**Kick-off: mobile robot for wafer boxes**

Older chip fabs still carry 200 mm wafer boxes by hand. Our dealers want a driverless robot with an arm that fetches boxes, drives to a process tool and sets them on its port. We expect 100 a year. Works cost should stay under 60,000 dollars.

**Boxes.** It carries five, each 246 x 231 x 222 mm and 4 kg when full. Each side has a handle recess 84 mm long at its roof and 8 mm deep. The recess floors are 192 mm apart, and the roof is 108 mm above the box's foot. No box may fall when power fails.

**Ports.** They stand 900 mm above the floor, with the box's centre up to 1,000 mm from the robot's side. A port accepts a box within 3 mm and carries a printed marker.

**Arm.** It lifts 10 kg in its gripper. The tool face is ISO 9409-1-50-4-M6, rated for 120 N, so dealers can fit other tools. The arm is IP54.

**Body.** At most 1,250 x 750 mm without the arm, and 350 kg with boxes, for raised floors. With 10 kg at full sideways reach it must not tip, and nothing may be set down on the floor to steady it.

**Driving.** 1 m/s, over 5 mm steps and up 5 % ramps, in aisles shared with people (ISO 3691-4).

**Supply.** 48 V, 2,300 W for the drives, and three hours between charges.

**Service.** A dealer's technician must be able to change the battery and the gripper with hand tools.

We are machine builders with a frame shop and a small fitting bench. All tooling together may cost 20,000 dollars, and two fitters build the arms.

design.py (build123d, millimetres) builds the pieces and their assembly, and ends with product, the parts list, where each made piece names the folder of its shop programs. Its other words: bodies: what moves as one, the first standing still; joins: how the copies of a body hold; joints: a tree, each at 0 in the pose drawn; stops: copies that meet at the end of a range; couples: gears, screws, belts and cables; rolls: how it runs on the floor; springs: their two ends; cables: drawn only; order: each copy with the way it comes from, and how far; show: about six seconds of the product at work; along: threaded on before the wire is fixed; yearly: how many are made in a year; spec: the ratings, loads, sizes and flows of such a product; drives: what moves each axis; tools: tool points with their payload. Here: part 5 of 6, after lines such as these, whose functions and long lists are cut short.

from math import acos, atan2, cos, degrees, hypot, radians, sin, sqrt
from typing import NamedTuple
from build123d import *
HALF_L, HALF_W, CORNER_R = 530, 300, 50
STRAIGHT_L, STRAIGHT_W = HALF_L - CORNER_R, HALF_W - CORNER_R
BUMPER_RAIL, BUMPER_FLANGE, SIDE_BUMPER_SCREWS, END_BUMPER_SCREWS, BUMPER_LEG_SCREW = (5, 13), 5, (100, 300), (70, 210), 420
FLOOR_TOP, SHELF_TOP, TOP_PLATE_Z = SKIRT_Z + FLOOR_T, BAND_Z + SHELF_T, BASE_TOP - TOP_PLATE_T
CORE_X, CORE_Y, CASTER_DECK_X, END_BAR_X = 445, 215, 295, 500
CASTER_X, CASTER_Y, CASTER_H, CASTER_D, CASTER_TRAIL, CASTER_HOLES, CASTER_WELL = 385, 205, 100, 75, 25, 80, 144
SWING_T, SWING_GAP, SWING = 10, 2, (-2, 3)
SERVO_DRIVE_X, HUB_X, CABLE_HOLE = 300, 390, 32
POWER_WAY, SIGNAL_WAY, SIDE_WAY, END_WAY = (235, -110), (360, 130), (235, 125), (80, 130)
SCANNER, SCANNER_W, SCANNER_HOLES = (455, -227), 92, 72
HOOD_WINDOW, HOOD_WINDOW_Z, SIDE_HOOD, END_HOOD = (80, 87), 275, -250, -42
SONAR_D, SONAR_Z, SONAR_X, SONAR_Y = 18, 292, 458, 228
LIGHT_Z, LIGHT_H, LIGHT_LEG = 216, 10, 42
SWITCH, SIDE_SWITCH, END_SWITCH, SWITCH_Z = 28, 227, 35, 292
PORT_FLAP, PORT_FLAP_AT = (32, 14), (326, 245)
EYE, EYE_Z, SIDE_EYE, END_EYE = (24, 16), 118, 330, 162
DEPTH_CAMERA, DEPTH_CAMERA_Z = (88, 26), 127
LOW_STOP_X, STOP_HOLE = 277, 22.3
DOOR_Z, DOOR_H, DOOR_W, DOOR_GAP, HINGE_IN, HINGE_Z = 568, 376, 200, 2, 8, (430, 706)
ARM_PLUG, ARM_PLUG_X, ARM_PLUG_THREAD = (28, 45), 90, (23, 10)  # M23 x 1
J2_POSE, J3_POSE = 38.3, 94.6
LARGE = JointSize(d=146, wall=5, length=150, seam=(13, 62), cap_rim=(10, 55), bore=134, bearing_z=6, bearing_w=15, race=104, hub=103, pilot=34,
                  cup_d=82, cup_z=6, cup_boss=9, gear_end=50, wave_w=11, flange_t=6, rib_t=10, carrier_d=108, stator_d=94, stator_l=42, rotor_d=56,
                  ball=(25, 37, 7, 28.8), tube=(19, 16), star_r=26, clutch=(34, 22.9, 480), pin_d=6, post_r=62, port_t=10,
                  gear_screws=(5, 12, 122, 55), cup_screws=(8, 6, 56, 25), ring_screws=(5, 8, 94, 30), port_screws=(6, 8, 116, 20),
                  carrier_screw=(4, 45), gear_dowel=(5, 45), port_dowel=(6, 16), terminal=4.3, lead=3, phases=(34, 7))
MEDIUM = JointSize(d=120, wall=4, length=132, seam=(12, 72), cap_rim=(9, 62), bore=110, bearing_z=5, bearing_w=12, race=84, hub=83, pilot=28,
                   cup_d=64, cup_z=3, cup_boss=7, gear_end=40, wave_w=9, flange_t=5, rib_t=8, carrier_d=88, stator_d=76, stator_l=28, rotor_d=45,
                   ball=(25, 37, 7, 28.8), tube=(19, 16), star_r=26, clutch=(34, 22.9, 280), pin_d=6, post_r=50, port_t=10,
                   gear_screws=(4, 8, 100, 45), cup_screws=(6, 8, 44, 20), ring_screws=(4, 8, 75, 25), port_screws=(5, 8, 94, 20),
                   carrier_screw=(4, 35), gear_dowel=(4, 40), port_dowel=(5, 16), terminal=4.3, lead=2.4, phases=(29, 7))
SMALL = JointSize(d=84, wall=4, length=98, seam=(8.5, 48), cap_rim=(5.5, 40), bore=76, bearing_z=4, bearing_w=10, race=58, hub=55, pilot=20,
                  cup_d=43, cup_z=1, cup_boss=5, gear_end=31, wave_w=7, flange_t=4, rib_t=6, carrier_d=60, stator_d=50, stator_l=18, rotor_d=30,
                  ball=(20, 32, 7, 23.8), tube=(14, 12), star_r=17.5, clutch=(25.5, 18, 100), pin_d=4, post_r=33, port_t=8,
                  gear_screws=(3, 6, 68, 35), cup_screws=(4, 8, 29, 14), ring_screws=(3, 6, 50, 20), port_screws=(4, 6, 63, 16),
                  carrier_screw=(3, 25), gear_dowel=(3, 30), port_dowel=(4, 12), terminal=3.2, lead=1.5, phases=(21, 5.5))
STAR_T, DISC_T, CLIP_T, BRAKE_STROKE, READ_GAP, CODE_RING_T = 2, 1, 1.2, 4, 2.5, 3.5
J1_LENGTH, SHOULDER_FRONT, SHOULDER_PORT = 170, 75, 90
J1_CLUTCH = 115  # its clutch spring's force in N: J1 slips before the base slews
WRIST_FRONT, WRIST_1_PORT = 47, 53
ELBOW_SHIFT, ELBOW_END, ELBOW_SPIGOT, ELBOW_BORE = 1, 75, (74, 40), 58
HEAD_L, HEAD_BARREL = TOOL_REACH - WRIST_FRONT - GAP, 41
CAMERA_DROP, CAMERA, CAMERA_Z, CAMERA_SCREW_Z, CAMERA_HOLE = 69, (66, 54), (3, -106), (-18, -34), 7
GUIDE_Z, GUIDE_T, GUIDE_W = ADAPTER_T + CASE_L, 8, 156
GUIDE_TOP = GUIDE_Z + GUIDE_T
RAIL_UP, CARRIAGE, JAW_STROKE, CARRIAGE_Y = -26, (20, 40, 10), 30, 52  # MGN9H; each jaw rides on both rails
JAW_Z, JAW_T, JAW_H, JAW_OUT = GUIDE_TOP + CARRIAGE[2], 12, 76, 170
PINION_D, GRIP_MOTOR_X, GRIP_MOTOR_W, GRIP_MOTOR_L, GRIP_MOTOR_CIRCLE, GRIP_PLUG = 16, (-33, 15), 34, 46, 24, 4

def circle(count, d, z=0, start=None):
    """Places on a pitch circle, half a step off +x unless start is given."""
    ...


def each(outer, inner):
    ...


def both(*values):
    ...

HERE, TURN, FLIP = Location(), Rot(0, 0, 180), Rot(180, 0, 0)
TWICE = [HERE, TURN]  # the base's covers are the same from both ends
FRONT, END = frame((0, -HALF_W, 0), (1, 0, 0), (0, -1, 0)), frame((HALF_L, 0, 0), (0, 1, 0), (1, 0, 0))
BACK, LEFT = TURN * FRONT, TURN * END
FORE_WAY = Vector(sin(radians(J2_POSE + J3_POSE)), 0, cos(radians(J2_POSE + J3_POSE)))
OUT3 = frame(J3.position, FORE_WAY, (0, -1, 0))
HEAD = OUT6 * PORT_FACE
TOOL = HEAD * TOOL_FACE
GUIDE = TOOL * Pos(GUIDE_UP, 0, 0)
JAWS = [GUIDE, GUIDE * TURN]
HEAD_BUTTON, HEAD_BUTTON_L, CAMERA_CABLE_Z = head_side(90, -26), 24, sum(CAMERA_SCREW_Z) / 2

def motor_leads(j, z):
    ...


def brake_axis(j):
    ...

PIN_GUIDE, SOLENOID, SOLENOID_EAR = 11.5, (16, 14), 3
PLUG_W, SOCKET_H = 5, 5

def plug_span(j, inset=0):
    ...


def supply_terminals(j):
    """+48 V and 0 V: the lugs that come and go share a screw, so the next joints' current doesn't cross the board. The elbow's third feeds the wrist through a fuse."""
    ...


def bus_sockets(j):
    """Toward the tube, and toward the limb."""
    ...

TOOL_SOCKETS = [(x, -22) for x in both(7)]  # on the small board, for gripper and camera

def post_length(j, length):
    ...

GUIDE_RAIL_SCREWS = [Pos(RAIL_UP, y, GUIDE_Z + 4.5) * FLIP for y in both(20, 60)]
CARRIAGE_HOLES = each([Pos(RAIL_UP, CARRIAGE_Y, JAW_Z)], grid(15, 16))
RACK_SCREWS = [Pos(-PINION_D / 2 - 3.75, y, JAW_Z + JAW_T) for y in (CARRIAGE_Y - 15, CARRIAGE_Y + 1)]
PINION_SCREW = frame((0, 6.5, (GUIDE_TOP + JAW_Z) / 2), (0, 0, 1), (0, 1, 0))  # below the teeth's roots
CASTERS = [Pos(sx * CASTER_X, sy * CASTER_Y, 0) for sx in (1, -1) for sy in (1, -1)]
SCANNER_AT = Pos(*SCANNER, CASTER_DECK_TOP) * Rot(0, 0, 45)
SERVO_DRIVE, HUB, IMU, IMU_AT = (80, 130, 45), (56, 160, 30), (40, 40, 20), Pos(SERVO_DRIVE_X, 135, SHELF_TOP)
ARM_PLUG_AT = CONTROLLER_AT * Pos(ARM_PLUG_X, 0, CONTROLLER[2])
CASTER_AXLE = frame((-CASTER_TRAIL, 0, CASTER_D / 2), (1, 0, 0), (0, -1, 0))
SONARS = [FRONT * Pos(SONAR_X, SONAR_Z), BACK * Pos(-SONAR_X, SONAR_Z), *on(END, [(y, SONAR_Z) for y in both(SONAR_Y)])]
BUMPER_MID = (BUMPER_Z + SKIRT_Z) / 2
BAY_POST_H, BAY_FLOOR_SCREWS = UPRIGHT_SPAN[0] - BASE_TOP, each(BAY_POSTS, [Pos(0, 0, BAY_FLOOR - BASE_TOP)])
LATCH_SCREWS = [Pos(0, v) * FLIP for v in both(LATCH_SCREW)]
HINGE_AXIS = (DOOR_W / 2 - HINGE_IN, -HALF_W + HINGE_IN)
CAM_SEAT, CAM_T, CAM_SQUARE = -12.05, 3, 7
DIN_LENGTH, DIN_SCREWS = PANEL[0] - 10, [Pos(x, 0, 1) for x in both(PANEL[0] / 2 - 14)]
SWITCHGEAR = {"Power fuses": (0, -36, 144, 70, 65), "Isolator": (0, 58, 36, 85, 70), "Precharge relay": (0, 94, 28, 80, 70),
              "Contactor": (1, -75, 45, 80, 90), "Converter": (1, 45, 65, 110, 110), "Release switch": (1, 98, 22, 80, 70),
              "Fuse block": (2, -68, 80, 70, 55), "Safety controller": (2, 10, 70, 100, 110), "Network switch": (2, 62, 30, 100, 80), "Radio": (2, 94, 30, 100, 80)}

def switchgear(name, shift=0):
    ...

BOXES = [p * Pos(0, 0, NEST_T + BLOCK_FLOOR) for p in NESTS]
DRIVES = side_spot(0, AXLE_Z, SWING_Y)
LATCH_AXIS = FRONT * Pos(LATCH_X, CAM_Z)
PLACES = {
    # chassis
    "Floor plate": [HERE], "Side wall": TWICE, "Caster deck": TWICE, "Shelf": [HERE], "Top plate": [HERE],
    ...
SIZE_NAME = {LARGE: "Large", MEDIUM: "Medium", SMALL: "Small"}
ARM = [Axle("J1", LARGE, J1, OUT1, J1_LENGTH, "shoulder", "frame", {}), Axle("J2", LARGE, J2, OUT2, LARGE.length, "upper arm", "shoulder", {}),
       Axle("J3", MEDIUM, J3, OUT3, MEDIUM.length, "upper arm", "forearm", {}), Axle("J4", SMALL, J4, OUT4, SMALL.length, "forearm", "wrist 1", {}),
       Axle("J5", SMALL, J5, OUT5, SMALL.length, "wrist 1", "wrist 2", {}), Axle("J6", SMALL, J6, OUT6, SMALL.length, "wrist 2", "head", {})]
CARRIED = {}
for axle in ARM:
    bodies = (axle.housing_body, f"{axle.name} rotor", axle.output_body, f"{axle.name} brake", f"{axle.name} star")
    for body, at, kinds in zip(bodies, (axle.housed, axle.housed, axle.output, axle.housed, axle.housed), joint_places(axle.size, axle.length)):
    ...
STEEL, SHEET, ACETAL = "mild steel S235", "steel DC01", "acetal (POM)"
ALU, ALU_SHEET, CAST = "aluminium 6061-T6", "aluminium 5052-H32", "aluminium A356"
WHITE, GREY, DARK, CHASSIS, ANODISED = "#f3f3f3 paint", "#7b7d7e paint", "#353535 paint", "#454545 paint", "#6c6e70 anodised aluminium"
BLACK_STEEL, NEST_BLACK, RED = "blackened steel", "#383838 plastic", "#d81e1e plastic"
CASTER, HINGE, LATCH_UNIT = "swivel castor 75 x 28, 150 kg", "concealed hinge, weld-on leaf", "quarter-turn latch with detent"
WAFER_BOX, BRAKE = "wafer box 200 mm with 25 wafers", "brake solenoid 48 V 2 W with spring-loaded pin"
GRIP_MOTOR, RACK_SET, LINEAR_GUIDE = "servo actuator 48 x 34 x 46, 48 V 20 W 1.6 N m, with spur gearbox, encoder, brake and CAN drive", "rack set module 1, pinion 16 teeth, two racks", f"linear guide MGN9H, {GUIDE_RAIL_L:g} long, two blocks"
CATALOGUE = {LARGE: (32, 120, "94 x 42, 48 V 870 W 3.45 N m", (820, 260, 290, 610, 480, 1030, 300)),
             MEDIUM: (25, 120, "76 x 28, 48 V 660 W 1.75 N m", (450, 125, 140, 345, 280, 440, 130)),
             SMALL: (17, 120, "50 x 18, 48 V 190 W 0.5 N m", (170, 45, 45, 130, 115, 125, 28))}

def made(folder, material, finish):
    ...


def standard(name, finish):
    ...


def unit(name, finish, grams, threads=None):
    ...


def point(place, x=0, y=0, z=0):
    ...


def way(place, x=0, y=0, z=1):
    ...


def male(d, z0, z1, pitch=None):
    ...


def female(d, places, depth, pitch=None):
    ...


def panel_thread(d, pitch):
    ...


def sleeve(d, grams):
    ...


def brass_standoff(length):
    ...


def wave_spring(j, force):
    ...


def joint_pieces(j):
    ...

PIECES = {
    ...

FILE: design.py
    "Upright": made("upright", STEEL, WHITE),
    "Hatch bar": made("hatch_bar", STEEL, WHITE),
    "Cheek": made("cheek", STEEL, WHITE),
    "Arm plate": made("arm_plate", STEEL, WHITE),
    "Door stop": made("door_stop", STEEL, WHITE),
    "Frame bolt": standard("ISO4762 M8x16", BLACK_STEEL),
    "Front skin": made("front_skin", ALU_SHEET, WHITE),
    "Rear skin": made("rear_skin", ALU_SHEET, WHITE),
    "Tower cover": made("tower_cover", ALU_SHEET, WHITE),
    "Hatch": made("hatch", ALU_SHEET, WHITE),
    "Door": made("door", SHEET, WHITE),
    "Lower bay band": made("lower_bay_band", ALU_SHEET, WHITE),
    "Upper bay band": made("upper_bay_band", ALU_SHEET, WHITE),
    "Bay liner": made("bay_liner", ALU_SHEET, DARK),
    "Bay ceiling": made("bay_ceiling", ALU_SHEET, DARK),
    "Dark side": made("dark_side", ALU_SHEET, DARK),
    "Bay floor": made("bay_floor", ALU, DARK),
    "Bay floor post": brass_standoff(BAY_POST_H),
    "Deck": made("deck", ALU, DARK),
    "Skin screw": standard("ISO7380 M3x6", BLACK_STEEL),
    "Liner screw": standard("ISO7380 M3x6", BLACK_STEEL),
    "Dark side screw": standard("ISO7380 M3x4", BLACK_STEEL),
    "Hatch screw": standard("ISO7380 M3x6", "stainless steel"),
    "Deck screw": standard("ISO10642 M3x12", BLACK_STEEL),
    "Bay floor screw": standard("ISO10642 M3x10", "stainless steel"),
    "Ceiling screw": standard("ISO7380 M3x6", BLACK_STEEL),
    "Stop recess": made("stop_recess", "PA12", WHITE),
    "Screen": unit("touch panel 7 inch 24 V 6 W, Ethernet", "#4a4a4a plastic", 380),
    "Button": unit("push button 19 mm 24 V 2 A", "#808080 plastic", 20, male(19, 0, -14, 1)),
    "Button nut": unit("panel nut M19 x 1", "stainless steel", 3, panel_thread(19, 1)),
    "Cable hood": made("cable_hood", "PA12", WHITE),
    "Cable hood screw": standard("TAPPING 3.9x13", "zinc steel"),
    "Hatch pull": unit("recessed pull 91 x 38", "#383838 plastic", 16),
    "Fan": unit("filter fan 80 mm 24 V 2 W with finger guard", "black plastic", 130),
    "Fan stud": standard("STUD M3x12", WHITE),
    "Fan nut": standard("ISO10511 M3", "zinc steel"),
    "Hinge bracket": unit(HINGE, "zinc steel", 45),
    "Hinge leaf": unit(HINGE, "steel", 45),
    "Hinge screw": standard("ISO4762 M3x6", BLACK_STEEL),
    "Latch screw": standard("ISO7380 M4x6", BLACK_STEEL),
    "Latch": unit(LATCH_UNIT, "#606060 paint", 110, female(4, LATCH_SCREWS, 6)),
    "Latch spindle": unit(LATCH_UNIT, "#606060 paint", 15, female(4, [Pos(0, 0, CAM_SEAT - CAM_T + 0.2) * FLIP], 10)),
    "Latch cam": unit("cranked cam 38 mm with square hole", "zinc steel", 15),
    "Cam screw": standard("ISO7380 M4x8", BLACK_STEEL),
    "Electrical panel": made("electrical_panel", "galvanised steel DX51D", "zinc steel"),
    "DIN rail": unit(f"DIN rail EN 60715 35 x 7.5, {DIN_LENGTH} long", "zinc steel", 70),
    "DIN rail screw": standard("ISO7380 M4x6", BLACK_STEEL),
    "DIN rail nut": standard("CLINCH M4", "zinc steel"),
    "Power fuses": unit("fuse holder 60 V DC, seven 10 x 38 fuses and 0 V bar, DIN rail", "#d8d8d0 plastic", 480),
    "Isolator": unit("main switch with circuit breaker 60 V DC 63 A, DIN rail", "#d8d8d0 plastic", 250),
    "Precharge relay": unit("precharge relay 48 V DC with 22 ohm resistor, coil 24 V, DIN rail", "#50555a plastic", 140),
    "Contactor": unit("safety contactor 48 V DC 63 A, coil 24 V, DIN rail", "#50555a plastic", 480),
    "Converter": unit("converter 48 V to 24 V 360 W, DIN rail", "aluminium", 1000),
    "Release switch": unit("key switch 24 V 3 A, two poles, DIN rail", "#d8d8d0 plastic", 90),
    "Fuse block": unit("fused terminal block 24 V, 15 ways and 5 signal terminals, DIN rail", "#8a8f94 plastic", 240),
    "Safety controller": unit("safety controller 24 V 5 W, 20 inputs, 4 outputs, DIN rail", "#e8c21a plastic", 420),
    "Network switch": unit("Ethernet switch 24 V 4 W, 8 ports, DIN rail", "#2a5a8a paint", 300),
    "Radio": unit("wireless client 24 V 5 W, with antenna socket, DIN rail", "#2a5a8a paint", 300),
    "Nest frame": made("nest_frame", ACETAL, NEST_BLACK),
    "Nest corner": made("nest_corner", ACETAL, NEST_BLACK),
    "Key peg": standard("ISO2338 8x40", "stainless steel"),
    "Nest screw": standard("ISO10642 M5x35", BLACK_STEEL),
    "Nest sensor": unit("tag reader and presence sensor 24 V 1 W", "black plastic", 35, male(8, 0, -10)),
    "Box base": unit(WAFER_BOX, "#2b2b2b plastic", 2600) | {"prop": True},
    "Box lid": unit(WAFER_BOX, "#333333 plastic", 600) | {"prop": True},
    "Box clip": unit(WAFER_BOX, "white plastic", 15) | {"prop": True},
    "Foot": made("foot", ALU, WHITE),
    "Foot bolt": standard("ISO4762 M10x30", "stainless steel"),
    "Foot dowel": standard("ISO2338 8x20", "steel"),
    "Shoulder housing": made("shoulder_housing", CAST, GREY),
    "Upper arm": made("upper_arm", CAST, GREY),
    "Elbow": made("elbow", CAST, WHITE),
    "Forearm": made("forearm", CAST, GREY),
    "Elbow dowel": standard("ISO2338 8x12", "stainless steel"),
    "Elbow screw": standard("ISO10642 M5x12", "stainless steel"),
    "First wrist housing": made("first_wrist_housing", CAST, GREY),
    "Second wrist housing": made("second_wrist_housing", CAST, GREY),
    "Tool head": made("tool_head", ALU, WHITE),
    "Head button": unit("teach button 10 mm 48 V", "#d8d8d8 plastic", 4),
    "Camera shell": made("camera_shell", "PA12", WHITE),
    "Camera": unit("smart camera 5 megapixel with lens and ring light, 48 V 4 W, CAN, one input", "#d0d4d8 plastic", 140),
    "Camera sleeve": sleeve(CAMERA_HOLE, 0.3),
    "Tool sleeve": sleeve(SMALL.tube[0], 0.6),
    "Camera screw": standard("ISO4762 M3x12", BLACK_STEEL),
    "Gripper adapter": made("gripper_adapter", ALU, ANODISED),
    "Gripper case": made("gripper_case", ALU, ANODISED),
    "Guide plate": made("guide_plate", ALU, ANODISED),
    "Jaw arm": made("jaw_arm", ALU, ANODISED),
    "Finger": made("finger", ALU, ANODISED),
    "Jaw pad": made("jaw_pad", ACETAL, NEST_BLACK),
    "Adapter screw": standard("ISO4762 M6x16", BLACK_STEEL),
    "Tool dowel": standard("ISO2338 6x14", "steel"),
    "Case screw": standard("ISO4762 M4x70", BLACK_STEEL),
    "Case dowel": standard("ISO2338 4x12", "steel"),
    "Grip motor": unit(GRIP_MOTOR, "steel", 210, female(3, circle(4, GRIP_MOTOR_CIRCLE, GUIDE_Z), 7)),
    "Grip motor shaft": unit(GRIP_MOTOR, "steel", 10),
    "Pinion": unit(RACK_SET, "steel", 12, female(3, [PINION_SCREW], 4)),
    "Pinion screw": standard("ISO4026 M3x4", BLACK_STEEL),
    "Rack": unit(RACK_SET, "steel", 31, female(3, each(RACK_SCREWS, [Pos(0, 0, -JAW_T)]), 9)),
    "Guide rail": unit(LINEAR_GUIDE, "steel", 55, female(4, each(GUIDE_RAIL_SCREWS, [Pos(0, 0, 4.5 - GUIDE_T)]), 6.5)),
    "Carriage": unit(LINEAR_GUIDE, "steel", 26, female(3, CARRIAGE_HOLES, 3.3)),
    "Grip motor screw": standard("ISO4762 M3x10", BLACK_STEEL),
    "Guide rail screw": standard("ISO4762 M4x8", BLACK_STEEL),
    "Carriage screw": standard("ISO4762 M3x10", BLACK_STEEL),
    "Rack screw": standard("ISO4762 M3x16", BLACK_STEEL),
    "Finger screw": standard("ISO4762 M5x16", BLACK_STEEL),
    "Jaw pad screw": standard("ISO4762 M4x16", BLACK_STEEL),
    "Large long post": brass_standoff(post_length(LARGE, J1_LENGTH)),
    "Large soft clutch spring": wave_spring(LARGE, J1_CLUTCH),
}
for size in SIZE_NAME:
    PIECES |= joint_pieces(size)


def copies(name, *numbers):
    return [f"{name}-{k}" for k in numbers or range(1, len(PLACES[name]) + 1)]


def every(*names):
    return [copy for name in names for copy in copies(name)]


def share(k, count, *names):
    """The k-th of count equal shares of these pieces' copies, counted from 0."""
    return [copy for name in names for n in [len(PLACES[name]) // count] for copy in copies(name)[k * n:(k + 1) * n]]


def place_of(copy):
    name, _, number = copy.rpartition("-")
    return PLACES[name][int(number) - 1]


# ================================================================ bodies and joints
BODIES = {
    "frame": ["Floor plate-1"],
    "shoulder": every("Shoulder housing"), "upper arm": every("Upper arm"), "forearm": every("Elbow", "Forearm", "Elbow dowel", "Elbow screw"),
    "wrist 1": every("First wrist housing"), "wrist 2": every("Second wrist housing"),
    "head": every("Tool head", "Head button", "Camera shell", "Camera", "Camera screw", "Camera sleeve", "Tool sleeve", "Gripper adapter", "Adapter screw", "Tool dowel", "Gripper case", "Case screw", "Case dowel",
                  "Guide plate", "Grip motor", "Grip motor screw", "Guide rail", "Guide rail screw"),
    "pinion": every("Grip motor shaft", "Pinion", "Pinion screw"),
    "box": share(1, 5, "Box base", "Box lid", "Box clip"),
    "door": every("Door", "Hinge leaf", "Latch", "Latch screw") + share(1, 2, "Fan", "Fan stud", "Fan nut"),
    "latch cam": every("Latch spindle", "Latch cam", "Cam screw"),
}
for body, names in CARRIED.items():
    BODIES[body] = BODIES.get(body, []) + names
HANDS = ("right", "left")
for k, hand in enumerate(HANDS):
    BODIES[f"{hand} jaw"] = share(k, 2, "Carriage", "Rack", "Jaw arm", "Finger", "Jaw pad", "Carriage screw", "Rack screw", "Finger screw", "Jaw pad screw")
    BODIES[f"{hand} axle"] = share(k, 2, "Swing beam", "Swing arm", "Swing ear", "Pivot bush", "Wheel drive", "Drive screw") + copies("Spring seat", k + 1)
    BODIES[f"{hand} wheel"] = share(k, 2, "Drive output", "Wheel", "Wheel screw")
for k in range(1, 5):
    BODIES[f"caster fork {k}"], BODIES[f"caster wheel {k}"] = copies("Caster fork", k), copies("Caster wheel", k)


def hinge(name, on_body, moves, at, axis, **more):
    return {"name": name, "type": "hinge", "on": on_body, "moves": moves, "at": at, "axis": axis, **more}


X, Y, Z = [1, 0, 0], [0, 1, 0], [0, 0, 1]
# axis, range about the drawn pose, rated and peak torque in N m, degrees a second
# Rated is 80 % of the motor's lasting torque times the ratio; the peaks stay under the gears' 459, 217 and 70 N m.
ARM_AXES = {"J1": (Z, [-270, 270], 330, 400, 120), "J2": (Y, [-180 - J2_POSE, 180 - J2_POSE], 330, 400, 120), "J3": (Y, [-166 - J3_POSE, 166 - J3_POSE], 165, 200, 180),
            "J4": (Y, [-180, 180], 48, 60, 180), "J5": (Z, [-180, 180], 48, 60, 180), "J6": (X, [-270, 270], 48, 60, 180)}
CHAIN = ["frame", "shoulder", "upper arm", "forearm", "wrist 1", "wrist 2", "head"]
JOINTS, COUPLES, MOTORS, JOINS = [], [], [], []
for axle, parent, child in zip(ARM, CHAIN, CHAIN[1:]):
    (axis, span, rated, peak, speed), part, rotor = ARM_AXES[axle.name], axle.parts, f"{axle.name} rotor"
    pin = axle.housed * brake_axis(axle.size)
    JOINTS += [hinge(axle.name, parent, child, point(axle.housed, z=axle.size.bearing_z + axle.size.bearing_w / 2), axis, range=span),
               hinge(rotor, axle.housing_body, rotor, point(axle.housed, z=axle.size.stator_z), axis),
               hinge(f"{axle.name} star", rotor, f"{axle.name} star", point(axle.housed, z=axle.size.pin_z), axis, holds_by=part["friction disc"][:1] + part["brake star"]),
               {"name": f"{axle.name} brake", "type": "slide", "on": axle.housing_body, "moves": f"{axle.name} brake", "at": point(pin), "axis": way(pin), "range": [0, BRAKE_STROKE],
                "holds_by": part["brake solenoid"] + part["brake pin"]}]
    ratio = CATALOGUE[axle.size][1] * (1 if axle.housing_body == child else -1)
    COUPLES.append({"follows": rotor, "drive": axle.name, "ratio": ratio, "between": part["wave generator"] + part["flexspline"], "unit": True})
    MOTORS.append({"joint": axle.name, "by": part["stator"] + part["rotor"], "rated": rated, "peak": peak, "speed": speed, "brake": True})
    JOINS += [[a, b, how] for first, second, how in [
        ("stator", "carrier", "glue"), ("rotor", "rotor shaft", "glue"), ("wave generator", "rotor shaft", "press"), ("ball inner ring", "rotor shaft", "press"),
        ("rotor code ring", "rotor shaft", "glue"), ("output tube", "output flange", "glue"), ("tube bush", "output flange", "glue"), ("output seal", "output flange", "glue"),
        ("circlip", "rotor shaft", "clamp"), ("gear dowel", "roller outer ring", "press"), ("port dowel", "output flange", "press"), ("mouth guard", "output tube", "press"),
        ("lead sleeve", "shield", "press"), ("lead plug", "shield", "glue"), ("lead socket", "drive board", "solder"), ("read head", "drive board", "solder"), ("tube bearing", "drive board", "glue"),
        ("cap ring", "cap", "glue"), ("gasket", "cap ring", "glue")] for a in part[first] for b in part[second]]
    JOINS.append([part["ball outer ring"][1], *part["shield"], "glue"])  # weak retaining compound, cured under the wave washer's load; a puller frees it

MM_A_DEGREE, BOX_LIFT = PINION_D / 2 * radians(1), 150
JOINTS += [{"name": "grip", "type": "slide", "on": "head", "moves": "right jaw", "at": point(JAWS[0], RAIL_UP, CARRIAGE_Y, GUIDE_TOP + 4), "axis": way(JAWS[0], 0, -1, 0), "range": [0, JAW_STROKE]},
           {"name": "second jaw", "type": "slide", "on": "head", "moves": "left jaw", "at": point(JAWS[1], RAIL_UP, CARRIAGE_Y, GUIDE_TOP + 4), "axis": way(JAWS[1], 0, -1, 0), "range": [0, JAW_STROKE]},
           hinge("pinion", "head", "pinion", point(GUIDE, z=GUIDE_Z), way(GUIDE)),
           {"name": "box", "type": "slide", "on": "frame", "moves": "box", "at": point(BOXES[1]), "axis": Z, "range": [0, BOX_LIFT], "comes_out": True, "lifts_off": True},
           hinge("door", "frame", "door", [*HINGE_AXIS, HINGE_Z[0]], Z, range=[0, 90], after={"latch": -90}, holds_by="hand"),
           hinge("latch", "door", "latch cam", point(LATCH_AXIS), Y, range=[-90, 0], holds_by=["Latch-1", "Latch spindle-1"])]
COUPLES += [{"follows": "pinion", "drive": "grip", "ratio": 1 / MM_A_DEGREE, "between": ["Pinion-1", "Rack-1"], "unit": True},
            {"follows": "second jaw", "drive": "pinion", "ratio": MM_A_DEGREE, "between": ["Rack-2", "Pinion-1"], "unit": True}]
MOTORS.append({"joint": "grip", "by": ["Grip motor-1", "Grip motor shaft-1"], "rated": 100, "peak": 150, "speed": 40, "brake": True})
STOPS = [stop for k, joint in enumerate(("grip", "second jaw")) for stop in ({"joint": joint, "at": 0, "between": [f"Carriage-{2 * k + 1}", "Guide plate-1"]},
                                                                             {"joint": joint, "at": JAW_STROKE, "between": copies("Jaw arm", k + 1, 2 - k)})]
STOPS.append({"joint": "door", "at": 0, "between": ["Door-1", "Door stop-1"]})

for k, (hand, swing) in enumerate(zip(HANDS, ("swing", "second swing")), 1):
    JOINTS.append(hinge(swing, "frame", f"{hand} axle", point(place_of(f"Pivot bush-{2 * k - 1}"), z=SWING_T / 2), Y, range=list(SWING)))
    STOPS += [{"joint": swing, "at": at, "between": [f"Swing arm-{k}", f"Swing stop-{k}"]} for at in SWING]
    JOINTS.append(hinge(f"{hand} wheel", f"{hand} axle", f"{hand} wheel", point(DRIVES[k - 1]), Y))
    MOTORS.append({"joint": f"{hand} wheel", "by": [f"Wheel drive-{k}", f"Drive output-{k}"], "rated": 23, "peak": 60, "speed": 980, "brake": True})
for k, caster in enumerate(CASTERS, 1):
    JOINTS += [hinge(f"swivel {k}", "frame", f"caster fork {k}", point(caster, z=CASTER_H - 16), Z),
               hinge(f"caster {k}", f"caster fork {k}", f"caster wheel {k}", point(caster * CASTER_AXLE), Y)]


# ================================================================ joins
def join(firsts, seconds, how):
    """Each of the firsts to its share of the seconds."""
    return [[a, seconds[k * len(seconds) // len(firsts)], how] for k, a in enumerate(firsts)]


POSTS = ["Right tower post-1", "Right tower post-2", "Left tower post-2", "Left tower post-1"]  # at +x -y, -x +y, +x +y, -x -y
POST_OF_RAIL = [POSTS[0], POSTS[2], POSTS[1], POSTS[3]]
JOINS += [
    # MIG welds of the chassis
    *join(every("Side wall", "Cross wall", "End bar"), ["Floor plate-1"], "weld"), *join(every("Cross wall"), every("Caster deck"), "weld"),
    *join(every("End bar"), every("Caster deck"), "weld"), *join(every("End wall"), every("Caster deck"), "weld"),
    *join(every("Side wall", "End wall", "Pillar", "Battery rail"), ["Shelf-1"], "weld"), *join(every("Spring seat"), every("Swing arm", "Side wall"), "weld"),
    *join(every("Pivot lug"), ["Floor plate-1"], "weld"), *join(every("Swing arm", "Swing ear"), every("Swing beam") * 2, "weld"), *join(every("Stop nut"), every("Side wall"), "weld"),
    # MIG welds of the cabinet frame
    *join(every("Side rail"), POST_OF_RAIL * 2, "weld"), *join(every("Side rail"), every("Corner rail"), "weld"), *join(every("Corner rail"), every("End rail"), "weld"),
    *join(copies("Side rail", 1, 3, 5, 7), every("Cross rail"), "weld"), *join(copies("Side rail", 2, 4, 6, 8), every("Cross rail"), "weld"),
    *join(every("Door rail"), every("Right tower post") * 2, "weld"), *join(every("Door rail"), every("Left tower post") * 2, "weld"),
    *join(every("Upright"), copies("Side rail", 4, 2, 3) + copies("End rail", 1, 2), "weld"), *join(every("Upright"), copies("Side rail", 8, 6, 7) + copies("End rail", 3, 4), "weld"),
    *join(every("Foot pad"), [POSTS[2], POSTS[0], POSTS[1], POSTS[3], *copies("Side rail", 2, 1, 3, 4)], "weld"),
    *join(POST_OF_RAIL, every("Head rail"), "weld"), *join(POST_OF_RAIL, every("Cheek"), "weld"), *join(every("Riser"), every("Head rail"), "weld"),
    *join(every("Riser"), ["Arm plate-1"], "weld"), *join(every("Hatch bar"), ["Upright-1"], "weld"), *join(every("Hatch bar", "Door stop"), [POSTS[3]], "weld"),
    # TIG welds of the covers
    *join(every("End ledge"), every("End skirt"), "weld"), *join(every("Hinge leaf"), ["Door-1"], "weld"), *join(every("Door ledge"), every("Battery door"), "weld"),
    *join(every("Hood"), ["Hood panel-1", "End band-1", "Hood panel-2", "End band-2"], "weld"),
    # bonded with acrylic adhesive or tape
    *join(every("Corner filler"), every("End ledge"), "glue"), *join(every("Light lens"), every("End band"), "glue"), *join(every("Light strip"), every("Light lens"), "glue"),
    *join(every("Door magnet"), ["Top plate-1"], "glue"), *join(every("Ledge magnet"), every("Door ledge"), "glue"), *join(every("Battery way trim", "Rear way trim"), ["Top plate-1"], "glue"),
    ["Stop recess-1", "Tower cover-1", "glue"],
    # bonded with structural epoxy, once the dowel and the screws are in line
    ["Elbow-1", "Forearm-1", "glue"],
    *join(every("Floor sensor"), ["Side skirt-1", "End skirt-1", "Side skirt-2", "End skirt-2"], "glue"),
    *join(every("Depth camera"), ["Side skirt-1", "End skirt-1", "Side skirt-2", "End skirt-2"], "glue"),
    *join(every("Infrared port"), ["Switch panel-1", "End band-1", "Switch panel-2", "End band-2"], "glue"), *join(every("Service port"), every("Switch panel"), "glue"),
    *join(every("Door grip"), every("Battery door"), "glue"), ["Hatch pull-1", "Hatch-1", "glue"], ["Screen-1", "Tower cover-1", "glue"],
    ["Head button-1", "Tool head-1", "glue"], ["Camera-1", "Camera shell-1", "glue"],
    # held by magnets, clinched, pressed, snapped or laid in
    *join(every("Door magnet"), every("Battery door"), "magnet"), *join(every("Ledge magnet"), ["Shelf-1"], "magnet"),
    *join(every("Shelf nut"), ["Shelf-1"], "press"), *join(every("DIN rail nut"), ["Electrical panel-1"], "press"), *join(every("Fan stud"), ["Hatch-1", "Door-1"], "press"),
    *join(every("Pivot bush"), [f"Swing {plate}-{k}" for k in (1, 2) for plate in ("arm", "ear")], "press"), ["Tool dowel-1", "Tool head-1", "press"], ["Elbow dowel-1", "Elbow-1", "press"],
    *join(every("Foot dowel"), ["Arm plate-1"], "press"), *join(every("Case dowel"), ["Gripper case-1"], "press"), *join(every("Key peg"), every("Nest frame"), "press"),
    *join(every("Camera sleeve", "Tool sleeve"), ["Tool head-1", "Tool head-1", "Gripper adapter-1"], "press"),
    *join(every("Wall bush"), [f"{wall} wall-{k}" for k in (1, 2) for wall in ("Side", "Side", "End")], "snap"), *join(every("Shelf bush"), ["Shelf-1"], "snap"),
    *([copy, f"DIN rail-{SWITCHGEAR[name][0] + 1}", "snap"] for name in SWITCHGEAR for copy in copies(name)),
    *([box, corner, "rests"] for corner, box, _ in join(every("Nest corner"), every("Box base"), "rests") if box not in BODIES["box"]),
]


# ================================================================ order of assembly
# The screws of running gear, arm and gripper are set with medium thread locker.
def put(names, direction, travel):
    return [{"put": list(names), "from": list(direction), "travel": travel}]


def one_by_one(names, direction, travel):
    return [step for name in names for step in put([name], direction, travel)]


def axial(names, travel, sense=1):
    """Each copy comes along its own axis; those that point the same way go in one step."""
    ways = {}
    for name in names:
        ways.setdefault(tuple(round(v, 4) + 0.0 for v in way(place_of(name), z=sense)), []).append(name)
    return [step for direction, group in ways.items() for step in put(group, direction, travel)]


def group(name, steps, direction=None, travel=0):
    """Built aside, and then put in if a direction is given."""
    return [{"group": name, "steps": steps}] + (put([f"@{name}"], direction, travel) if direction else [])


def first(*names):
    return [{"put": list(names)}]


def back(direction):
    return [-v for v in direction]


DOWN = back(Z)


def chassis_steps():
    steps = first("Floor plate-1") + put(every("Cross wall", "End bar"), Z, 60) + put(every("Caster deck"), Z, 60) + put(every("Side wall"), Z, 150) + put(every("End wall"), Z, 150)
    steps += put(every("Stop nut") + copies("Spring seat", 3, 4), Z, 130) + put(every("Pivot lug"), DOWN, 30)
    steps += group("shelf", first("Shelf-1") + put(every("Shelf nut"), DOWN, 20) + put(every("Pillar", "Battery rail"), Z, 130), Z, 60)
    for k in range(4):
        steps += put(share(k, 4, "Caster plate", "Caster fork", "Caster wheel"), DOWN, 120)
    steps += axial(every("Caster screw"), 110) + axial(every("Wall bush", "Shelf bush"), 130)
    # the ballast comes up through the opening for the wheel drives and is slid aside, the outer bars first
    steps += [{"put": [bar], "path": [[-place_of(bar).position.X, 0, 0], [0, 0, -170]]} for bar in every("Ballast bar")] + axial(every("Ballast screw"), 60)
    for k, hand in enumerate(HANDS):
        mine, out = lambda *names: share(k, 2, *names), way(DRIVES[k])
        axle = first(*mine("Swing beam")) + put(mine("Swing arm"), out, 30) + put(mine("Swing ear"), back(out), 30) + put(copies("Spring seat", k + 1), Z, 60)
        axle += one_by_one(mine("Pivot bush"), back(out), 30)  # the arm's first, with a mandrel through the ear's empty seat
        axle += [{"put": mine("Wheel drive", "Drive output"), "path": [[-37 * v for v in out], [0, 0, 110]]}]
        axle += put(mine("Drive screw"), out, 60) + put(mine("Wheel"), out, 60) + put(mine("Wheel screw"), out, 50)
        steps += group(f"{hand} axle", axle + put(mine("Spring"), Z, 80), DOWN, 170) + axial(mine("Pivot screw", "Long pivot screw", "Swing stop"), 110)
    steps += put(["Charging block-1"], back(Y), 60) + put(["Charging block-2"], Y, 60) + axial(every("Charging block screw"), 80)
    edges = [step for k in range(2) for name in ("Side bumper", "End bumper") for step in put(share(k, 2, name, f"{name} rail"), DOWN, 70)]
    return steps + edges + axial(every("Bumper screw"), 70)


def base_cover_steps():
    steps = []
    for k in range(2):
        mine, side, end = lambda *names: share(k, 2, *names), way(TWICE[k] * FRONT), way(TWICE[k] * END)
        eyes, cameras = mine("Floor sensor"), mine("Depth camera")
        skirt = first(*mine("Side skirt")) + put(eyes[:2] + cameras[:1], back(side), 100) + put(mine("Low stop button"), side, 60)
        steps += group(f"side skirt {k + 1}", skirt + put(copies("Panel nut", 2 * k + 1, 2 * k + 2), back(side), 100), side, 110)
        skirt = first(*mine("End skirt")) + put(mine("End ledge"), Z, 30) + put(eyes[2:] + cameras[1:], back(end), 200) + put(mine("Corner filler"), Z, 60)
        steps += group(f"end skirt {k + 1}", skirt, end, 200)
    steps += axial(every("Skirt screw"), 30) + put(every("Scanner"), Z, 230) + axial(every("Scanner screw"), 230)
    steps += put(every("Servo drive", "Sensor hub", "Inertial sensor", "Upright scanner"), Z, 140) + axial(every("Shelf screw"), 140)
    steps += put(["Top plate-1"], Z, 40) + axial(every("Top plate screw", "Battery way trim", "Rear way trim"), 40) + axial(every("Door magnet"), 20, -1)
    steps += put(["Battery-1"], back(Y), 540) + axial(every("Battery screw"), 120)
    for k in range(2):
        mine, side, end = lambda *names: share(k, 2, *names), way(TWICE[k] * FRONT), way(TWICE[k] * END)
        hoods, ports = mine("Hood"), mine("Infrared port")
        band = first(*mine("End band")) + put(hoods[1:], end, 50) + axial(mine("Range sensor"), 40) + axial(mine("Range sensor nut"), 40) + put(ports[1:], back(end), 200)
        for lens, strip in zip(mine("Light lens"), mine("Light strip")):
            inward = way(place_of(lens), -1, 1, 0)
            band += put([lens], inward, 260) + put([strip], inward, 260)
        steps += group(f"end band {k + 1}", band, end, 200)
        steps += group(f"hood panel {k + 1}", first(*mine("Hood panel")) + put(hoods[:1], side, 50), side, 70)
        steps += group(f"switch panel {k + 1}", first(*mine("Switch panel")) + put(ports[:1] + mine("Service port"), back(side), 40), side, 70)
        door = first(*mine("Battery door")) + put(mine("Door ledge"), back(side), 30) + put(mine("Ledge magnet"), DOWN, 20) + put(mine("Door grip"), side, 30)
        steps += group(f"battery door {k + 1}", door, side, 70)
    return steps + axial(every("Band screw"), 30)


def cabinet_steps():
    rails = lambda level: (put(share(level, 2, "Side rail", "Door rail"), Z, 700) + put(share(level, 2, "Corner rail", "Cross rail"), Z, 700) + put(share(level, 2, "End rail"), Z, 700))
    welded = first(*every("Foot pad")) + put(POSTS, Z, 700) + rails(0) + put(every("Upright"), Z, 700) + put(every("Hatch bar", "Door stop"), back(Y), 30) + rails(1)
    welded += put(every("Head rail"), Z, 60) + put(every("Riser"), Z, 90) + put(["Arm plate-1"], Z, 30) + put(every("Cheek"), Z, 300)
    panel = first("Electrical panel-1") + axial(every("DIN rail nut", "DIN rail"), 50) + axial(every("DIN rail screw"), 50)
    steps = put(every("Arm controller", "Computer"), Z, 250) + group("electrical panel", panel, Z, 450) + axial(every("Controller screw", "Computer screw"), 460) + axial(every(*SWITCHGEAR), 230)
    steps += axial(every("Arm plug", "Bay floor post"), 60)
    steps += group("cabinet frame", welded, Z, 500)
    steps += [{"put": [bolt], "path": [[0, 0, 110], [-at.X / 2, 0, 0], [0, at.Y / 2, 0]]} for bolt in every("Frame bolt") for at in [place_of(bolt).position]]
    steps += put(every("Bay floor", "Bay ceiling"), back(Y), 480) + axial(every("Bay floor screw"), 30) + put(["Bay liner-1"], back(Y), 480) + axial(every("Liner screw", "Ceiling screw"), 30)
    fan = lambda k: put(share(k, 2, "Fan stud"), back(Y), 20) + put(share(k, 2, "Fan"), Y, 50) + put(share(k, 2, "Fan nut"), Y, 50)
    door = first("Door-1") + put(every("Hinge leaf", "Hinge bracket"), Y, 50) + fan(1) + put(["Latch-1", "Latch spindle-1"], back(Y), 30)
    door += one_by_one(every("Latch screw", "Latch cam", "Cam screw"), Y, 50)
    steps += group("door", door, back(Y), 70) + [{"put": every("Hinge screw"), "path": [[-15, 0, 0], [0, 35, 0], [0, 0, 720]]}]
    steps += put(["Front skin-1"], [-1, -1, 0], 40) + put(["Rear skin-1"], Y, 150) + put(every("Lower bay band", "Upper bay band"), [1, -1, 0], 40)
    steps += group("hatch", first("Hatch-1") + fan(0) + put(["Hatch pull-1"], back(Y), 30), back(Y), 60) + axial(every("Hatch screw"), 30)
    console = first("Tower cover-1") + put(["Stop recess-1"], Y, 60) + axial(["Screen-1"], 50, -1) + axial(every("Button", "Stop button", "Lamp", "Antenna"), 70)
    console += axial(every("Button nut") + copies("Panel nut", 5, 6, 7), 50) + put(["Cable hood-1"], Z, 80) + axial(every("Cable hood screw"), 30)
    steps += put(every("Foot dowel"), Z, 30) + put(["Foot-1"], Z, 100) + axial(every("Foot bolt"), 100) + group("console", console, Z, 300) + axial(every("Skin screw"), 30)
    steps += put(every("Deck"), Z, 300) + axial(every("Deck screw"), 30) + put(["Dark side-1"], X, 400) + put(["Dark side-2"], back(X), 400) + axial(every("Dark side screw"), 30)
    return steps + put(every("Nest frame", "Nest sensor"), Z, 60) + put(every("Nest corner", "Key peg"), Z, 60) + axial(every("Nest screw"), 60)


def motor_steps(axle):
    """The motor is built on the bench and goes onto its gear in plain sight."""
    part, rear = axle.parts, way(axle.housed)
    balls = list(zip(part["ball inner ring"], part["ball outer ring"]))
    shaft = first(*part["rotor shaft"]) + put(part["rotor"], rear, 70)
    motor = first(*part["carrier"]) + put(balls[0], rear, 70) + put(part["stator"], rear, 60) + group(f"{axle.name} shaft", shaft, rear, 100)
    motor += put(balls[1], rear, 30) + put(part["wave generator"], back(rear), 30)
    return group(f"{axle.name} motor", motor, rear, 130)


def cartridge_steps(axle):
    """Flange, bearing, gear and motor are screwed together on the link that holds the joint's output flange."""
    part, rear = axle.parts, way(axle.housed)
    stack = lambda *kinds: [step for kind in kinds for step in put(part[kind], rear, 160)]
    flange = first(*part["output flange"]) + put(part["tube bush"] + part["port dowel"], back(rear), 20) + put(part["output tube"], rear, 40) + stack("output seal")
    # The dowel is pressed in on the bench, with the outer ring flat on a ring anvil, so that the rollers carry none of the force.
    # While the ring screws are driven, the outer ring is turned to where its dowel stands between two of them.
    bearing = first(*part["roller outer ring"], *part["roller inner ring"]) + stack("gear dowel")
    steps = group(f"{axle.name} flange", flange, rear, 30) + stack("port screw") + group(f"{axle.name} bearing", bearing, rear, 160)
    return steps + stack("ring screw", "flexspline", "cup screw", "circular spline") + motor_steps(axle) + stack("carrier screw")


def closing_steps(axle):
    """From the cap's side, once the housing is over the cartridge and on its dowel: the gear's screws, then brake, encoders, board and cap."""
    part, rear = axle.parts, way(axle.housed)
    stack = lambda *kinds: [step for kind in kinds for step in put(part[kind], rear, 165 if kind == "gear screw" else 90)]
    board = first(*part["drive board"]) + axial(part["read head"] + part["tube bearing"], 10) + put(part["lead socket"], back(rear), 10)
    clutch = part["clutch spring"] + part["friction disc"][:1] + part["brake star"] + part["friction disc"][1:]
    circlip = [{"put": part["circlip"], "in_place": "opened"}]
    return (stack("gear screw", "wave washer", "shield", "lead sleeve", "shield screw", "lead plug") + one_by_one(clutch, rear, 90) + circlip + stack("rotor code ring")
            + put(part["brake solenoid"] + part["brake pin"], rear, 90) + stack("brake screw", "standoff")
            + group(f"{axle.name} board", board, rear, 90) + stack("output code ring") + axial(part["code ring screw"], axle.size.d / 2) + stack("mouth guard", "post", "cable plate")
            + group(f"{axle.name} cap", first(*part["cap"]) + one_by_one(part["cap ring"] + part["gasket"], back(rear), 80), rear, 90) + stack("cap screw"))


def arm_steps():
    j1, j2, j3, j4, j5, j6 = ARM
    out = lambda axle: back(way(axle.housed))
    steps = cartridge_steps(j1) + put(["Shoulder housing-1"], Z, 160) + closing_steps(j1)
    steps += cartridge_steps(j2) + put(["Upper arm-1"], back(Y), 160) + closing_steps(j2)
    forearm = first("Forearm-1") + put(["Elbow-1"], back(FORE_WAY), 60) + axial(every("Elbow dowel", "Elbow screw"), 30)
    steps += group("forearm", forearm + cartridge_steps(j3), out(j3), 140) + closing_steps(j3)
    steps += group("wrist 1", first("First wrist housing-1") + cartridge_steps(j4), out(j4), 120) + closing_steps(j4)
    steps += group("wrist 2", first("Second wrist housing-1") + cartridge_steps(j5), out(j5), 120) + closing_steps(j5)
    head = first("Tool head-1") + put(["Tool dowel-1"], way(TOOL), 30) + axial(["Head button-1", "Camera sleeve-1", "Tool sleeve-1"], 30) + cartridge_steps(j6)
    head += put(["Camera shell-1"], DOWN, 40) + axial(every("Camera screw"), 80) + put(["Camera-1"], back(X), 80)
    return steps + group("head", head, out(j6), 120) + closing_steps(j6)


def gripper_steps():
    ahead = way(TOOL)
    guide = first("Guide plate-1") + put(["Guide rail-1", *copies("Carriage", 1, 4)], ahead, 30) + put(["Guide rail-2", *copies("Carriage", 2, 3)], ahead, 30)
    guide += axial(every("Guide rail screw"), 30)
    guide += put(["Grip motor-1", "Grip motor shaft-1"], back(ahead), 40) + axial(every("Grip motor screw"), 40) + group("pinion", first("Pinion-1") + axial(["Pinion screw-1"], 20), ahead, 30)
    case = first("Gripper case-1") + put(copies("Case dowel", 1, 2), back(ahead), 20) + put(copies("Case dowel", 3, 4), ahead, 20)
    gripper = guide + group("case", case, back(ahead), 70)
    for k, hand in enumerate(HANDS):
        mine = lambda *names: share(k, 2, *names)
        jaw = first(*mine("Jaw arm")) + put(mine("Rack"), back(ahead), 30) + axial(mine("Rack screw"), 30) + put(mine("Finger"), ahead, 30) + axial(mine("Finger screw"), 30)
        gripper += group(f"{hand} jaw", jaw + axial(mine("Jaw pad"), 30) + axial(mine("Jaw pad screw"), 30), ahead, 40) + axial(mine("Carriage screw"), 30)
    steps = put(["Gripper adapter-1"], ahead, 30) + axial(["Tool sleeve-2", *every("Adapter screw")], 40)
    return steps + group("gripper", gripper, ahead, 40) + axial(every("Case screw"), 110)


def box_steps():
    boxes = [share(k, 5, "Box base", "Box lid", "Box clip") for k in range(5)]
    return [step for box in boxes[:4] for step in put(box, Z, 60)] + [{"put": boxes[4], "path": [[0, 0, 40], [400, 0, 0]]}]


# ================================================================ cables
# 48 V: battery, 80 A -> isolator and 63 A breaker -> two safety contactors in series -> power fuses -> both servo drives (20 A fuse, 30 A peak, 2.5 mm2)
#       and the arm controller (32 A fuse, 31 A peak, 4 mm2). The charging blocks (32 A each), the converter (10 A) and the precharge relay (4 A) have their fuses
#       before the second contactor; the relay fills the drives' capacitors through its resistor before that contactor closes.
#       The leads between battery, isolator, contactors and fuses are single cores of 10 mm2; the frame carries no current.
#       The battery tells its charge and temperature to the computer over CAN.
# 24 V: converter, 15 A -> fuse block -> safety controller, computer, network switch, radio, screen, both fans, nest sensors, both sensor hubs, the release switch,
#       and the logic of the arm controller and of both servo drives, which stays up through every stop.
#       The nest sensors' signals go on from the block's terminals to the arm controller's inputs.
# Data: the network switch joins computer, both hubs, safety controller, arm controller, screen and radio; the radio's antenna is on the tower's roof.
# Wheels: each servo drive feeds its motor, brake and encoder by one hybrid cable, and has its orders and safe torque off from the hub beside it.
# Each hub: one corner scanner, two upright scanners, four range and four floor sensors, two depth cameras, two hand-over sensors, two light strips,
#       two safety edges, a service port and two low stop buttons; the front hub also the inertial sensor. Only their safe signals go to the safety controller.
# Protective stop: corner scanners and safety edges -> safety controller -> safe torque off of the wheels and safe standstill of the arm. All stays powered, and the job goes on.
# Emergency stop: five stop buttons -> safety controller -> both contactors' coils, once the drives have braked; all brakes close without power.
#       To free someone, the arm is pushed against its brakes' friction discs (160 to 280 N at the jaws, about 65 N sideways), and the release switch opens the wheels' brakes.
#       The safety controller also reads the four push buttons and lights the lamp. A stop button has two channels, four cores; two are drawn
# Arm: +48 V, 0 V and the CAN bus run from the plug on the controller to each joint's board in turn, through the output tubes, where they twist.
#       The supply's cores end in ring lugs and the bus in two-way plugs, all of which pass the tubes. Up to J3 they are 4 mm2, under the 32 A fuse;
#       J3's board feeds the wrist's 1.5 mm2 through a 15 A fuse, and J6's feeds camera and gripper through 1 A. The teach button is on the camera's input.
#       Each board drives its own motor (25, 19 and 6 A at the peak) and brake through the plug on the shield, and carries the encoders' read heads.
BLACK, RED_WIRE, GREEN_WIRE, ORANGE, GREY_WIRE = "black rubber", "red plastic", "green plastic", "orange plastic", "grey plastic"


def cable(d, finish, *corners):
    """Straight runs through the corners, each bent to three diameters. A corner is a point of the frame, or (body, place)."""
    bodies = [c[0] if isinstance(c[0], str) else "frame" for c in corners]
    spots = [c[1].position if isinstance(c[0], str) else Vector(*c) for c in corners]
    ways = [(b - a).normalized() for a, b in zip(spots, spots[1:])]
    through = [(bodies[0], spots[0], ways[0])]
    for body, spot, a, b in zip(bodies[1:], spots[1:], ways, ways[1:]):
        reach = 3.05 * d * (a - b).length / (a + b).length
        through += [(body, spot - a * reach, a), (body, spot + b * reach, b)] if reach > 0.05 else [(body, spot, a)]
    through.append((bodies[-1], spots[-1], ways[-1]))
    return {"d": d, "finish": finish, "through": [[body, [round(v, 2) for v in spot], [round(v, 3) for v in heading]] for body, spot, heading in through]}


def pair(d, *corners):
    """Two cores side by side, for what has no plug of its own."""
    aside = lambda c, by: (c[0], Pos(by, by, by) * c[1]) if isinstance(c[0], str) else [v + by for v in c]
    return [cable(d, finish, *(aside(c, by * d) for c in corners)) for by, finish in ((0.4, RED_WIRE), (-0.4, BLACK))]


MAIN_CORE, WRIST_CORE, BUS, TOOL_CABLE = 3.4, 2.4, 1.6, 2  # outside of 4 and 1.5 mm2, of the bus's pair, and of four cores of 0.25 mm2
LUG_Z, PLUG_Z = 6.5, 4  # above the board


def in_module(axle, *spots):
    return [(axle.housing_body, axle.housed * Pos(*spot)) for spot in spots]


def down_tube(axle, x, y, d):
    """Over the code ring and down the output tube, in which a core makes half a turn."""
    j = axle.size
    return in_module(axle, (x, y, j.tube_end + 3.4 + 0.6 * d), (x, y, j.board_z - 8)) + [(axle.output_body, axle.output * Pos(0, -y, -j.port_t))]


def from_board(axle, k, by_tube):
    """The start of a strand: k is -1 for +48 V, 1 for 0 V and 0 for the bus."""
    j = axle.size
    if k:
        return in_module(axle, (*supply_terminals(j)[-1 if k < 0 and by_tube and j is MEDIUM else k > 0], j.board_top + LUG_Z))
    return in_module(axle, *((*bus_sockets(j)[not by_tube], z) for z in (j.board_top + PLUG_Z, j.tube_end + 3.4 + 0.6 * BUS)))


def by_tube(axle, k, d):
    return from_board(axle, k, True) + down_tube(axle, -1, k * (d + BUS) / 2, d)


def by_lane(axle, k, d, z):
    """From the board down past the motor to the mouth of the limb."""
    j, start = axle.size, from_board(axle, k, False)
    _, y, top = (axle.housed.inverse() * start[-1][1]).position
    return start + in_module(axle, (j.lane, y, top), (j.lane, k * (d + BUS) / 2, z))


def arm_cables():
    j1, j2, j3, j4, j5, j6 = ARM
    cables = []
    for k, finish in ((-1, RED_WIRE), (1, BLACK), (0, GREEN_WIRE)):
        main, wrist = (MAIN_CORE, WRIST_CORE) if k else (BUS, BUS)
        plug = ARM_PLUG_AT * Pos(0, -k * (main + BUS) / 2, ARM_PLUG[1])
        riser = [(0, plug.position.Y, 700), (plug.position.X, plug.position.Y, 700), point(plug)]
        elbow = [("forearm", OUT3 * Pos(x, -k * (wrist + BUS) / 2, -47)) for x in (0, ELBOW_END + 60)]
        cables += [cable(main, finish, *by_tube(j1, k, main), *riser), cable(main, finish, *by_lane(j1, k, main, SHOULDER_FRONT), *by_tube(j2, k, main)[::-1]),
                   cable(main, finish, *by_lane(j2, k, main, 80), *by_lane(j3, k, main, 79)[::-1]), cable(wrist, finish, *by_tube(j3, k, wrist), *elbow, *by_lane(j4, k, wrist, 52)[::-1]),
                   *(cable(wrist, finish, *by_tube(inner, k, wrist), *by_lane(outer, k, wrist, WRIST_FRONT)[::-1]) for inner, outer in ((j4, j5), (j5, j6)))]
    at_head = lambda *spots: [("head", HEAD * Pos(*spot)) for spot in spots]
    to_gripper, to_camera = (in_module(j6, (x, y, SMALL.board_top + PLUG_Z), (x, y, SMALL.tube_end + 3.4 + 0.6 * TOOL_CABLE)) + down_tube(j6, x / 6, 0, TOOL_CABLE) for x, y in TOOL_SOCKETS)
    cables += [cable(TOOL_CABLE, BLACK, *to_gripper, *at_head((0, 0, -HEAD_L - GUIDE_Z + GRIP_MOTOR_L + GRIP_PLUG))),
               *(cable(1, finish, *at_head((s * 3 - CAMERA_DROP, 6, CAMERA_Z[1] + 58), (s * 3 - CAMERA_DROP, 1.6, CAMERA_CABLE_Z + s * 0.8), (s * 3 - 10, 1.6, CAMERA_CABLE_Z + s * 0.8),
                                           (s * 3, 8, CAMERA_CABLE_Z + s * 0.8), (s * 3, SMALL.d / 2 - HEAD_BUTTON_L, CAMERA_CABLE_Z))) for s, finish in ((1, RED_WIRE), (-1, BLACK))),
               cable(TOOL_CABLE, GREEN_WIRE, *to_camera, *at_head((0, -2.2, CAMERA_CABLE_Z), (-CAMERA_DROP, 0, CAMERA_CABLE_Z), (-CAMERA_DROP, 0, CAMERA_Z[1] + 58)))]
    for axle in ARM:
        j, body = axle.size, axle.housing_body
        cables += [cable(j.lead, BLACK, (body, axle.housed * low), (body, axle.housed * high)) for low, high in zip(motor_leads(j, j.stator_z + j.stator_l), motor_leads(j, j.shield_top))]
        for aside in both(0.6):
            x, y, z = aside - j.star_r - 3, j.phases[0] - aside, j.board_z - SOCKET_H - 1.5
            cables.append(cable(1, BLACK, *in_module(axle, (x, SOLENOID[1] / 2, z), (x, y, z), (plug_span(j)[0][0], y, z))))
    return cables


def rear_of(place, depth, run=16):
    """Straight into the back of a unit."""
    return [point(place, z=-depth - run), point(place, z=-depth)]


def hub_runs():
    """The ways from the hub at the +x end: to sensors with a plug, and to lights and stop buttons."""
    high, side = SONAR_Z, CORE_Y + 26
    right, left = (HUB_X - 10, -175, high), (HUB_X, 175, high)
    down = [(*SIGNAL_WAY, high), (*SIGNAL_WAY, 160)]
    outward = lambda s: down + [(SIDE_WAY[0], s * 170, SIDE_WAY[1]), (SIDE_WAY[0], s * side, SIDE_WAY[1])]
    endward = down + [(CORE_X - 40, *END_WAY), (CORE_X + 30, *END_WAY)]
    behind_skirt = lambda s, x, depth: outward(s) + [(x, s * side, EYE_Z), (x, s * (HALF_W - depth), EYE_Z)]
    sensors = [[corner] + rear_of(sonar, 18) for corner, sonar in zip((right, left, left, right), SONARS)]
    sensors += [[right] + rear_of(FRONT * Pos(SIDE_SWITCH, SWITCH_Z), 20), [right] + rear_of(FRONT * Pos(*PORT_FLAP_AT), 20), rear_of(END * Pos(END_SWITCH, SWITCH_Z), 20),
                rear_of(END * Pos(END_HOOD, high), 43), [left] + rear_of(BACK * Pos(SIDE_HOOD, high), 43),
                down + [point(SCANNER_AT, y=SCANNER_W / 2 + out, z=22) for out in (40, 0)],
                outward(-1)[:-1] + [(x, 16 - HALF_W, DEPTH_CAMERA_Z) for x in (SIDE_WAY[0], DEPTH_CAMERA[0] / 2 - 0.4)],
                endward + [(x, 0, DEPTH_CAMERA_Z) for x in (CORE_X + 30, HALF_L - 24)]]
    under = lambda y: down + [(SIGNAL_WAY[0], y, 130), (SIGNAL_WAY[0], y, BUMPER_MID + 2)]
    sensors += [under(90) + [(HALF_L - BUMPER_RAIL[1], 90, BUMPER_MID + 2)], under(-90) + [(290, y, BUMPER_MID + 2) for y in (-90, BUMPER_RAIL[1] - HALF_W)]]
    switched = []
    for s, corner in ((-1, right), (1, left)):
        sensors += [behind_skirt(s, SIDE_EYE, 20), endward + [(x, s * END_EYE, EYE_Z) for x in (CORE_X + 30, HALF_L - 20)]]
        switched += [behind_skirt(s, LOW_STOP_X, 40), [corner] + [(STRAIGHT_L - LIGHT_LEG + 8, s * (HALF_W - inset), LIGHT_Z) for inset in (40, 6)]]
    ports = [(HUB_X + 14 * (k % 2) - 3.5, 14 * (k // 2) - 63) for k in range(len(sensors + switched))]
    runs = [[(*port, SHELF_TOP + HUB[2]), (*port, high), *run] for port, run in zip(ports, sensors + switched)]
    return runs[:len(sensors)], runs[len(sensors):]


WIRING_Y, LEAD_RISE = -236, 27


def terminal(name, x=0, y=0, shift=0):
    """A thin lead, out of the front of a piece of switchgear to the plane in which the panel is wired."""
    face = switchgear(name, shift) * Pos(x, y, SWITCHGEAR[name][4])
    return [point(face), (face.position.X, WIRING_Y, face.position.Z)]


def clamp(name, x, up, shift=0):
    """A power lead, out of a clamp on top (up is 1) or underneath (-1) into the room between the rows."""
    _, _, _, high, deep = SWITCHGEAR[name]
    return [point(switchgear(name, shift), x, up * (high / 2 + rise), deep - 30) for rise in (0, LEAD_RISE)]


def forward(lead):
    return lead + [(lead[-1][0], WIRING_Y, lead[-1][2])]
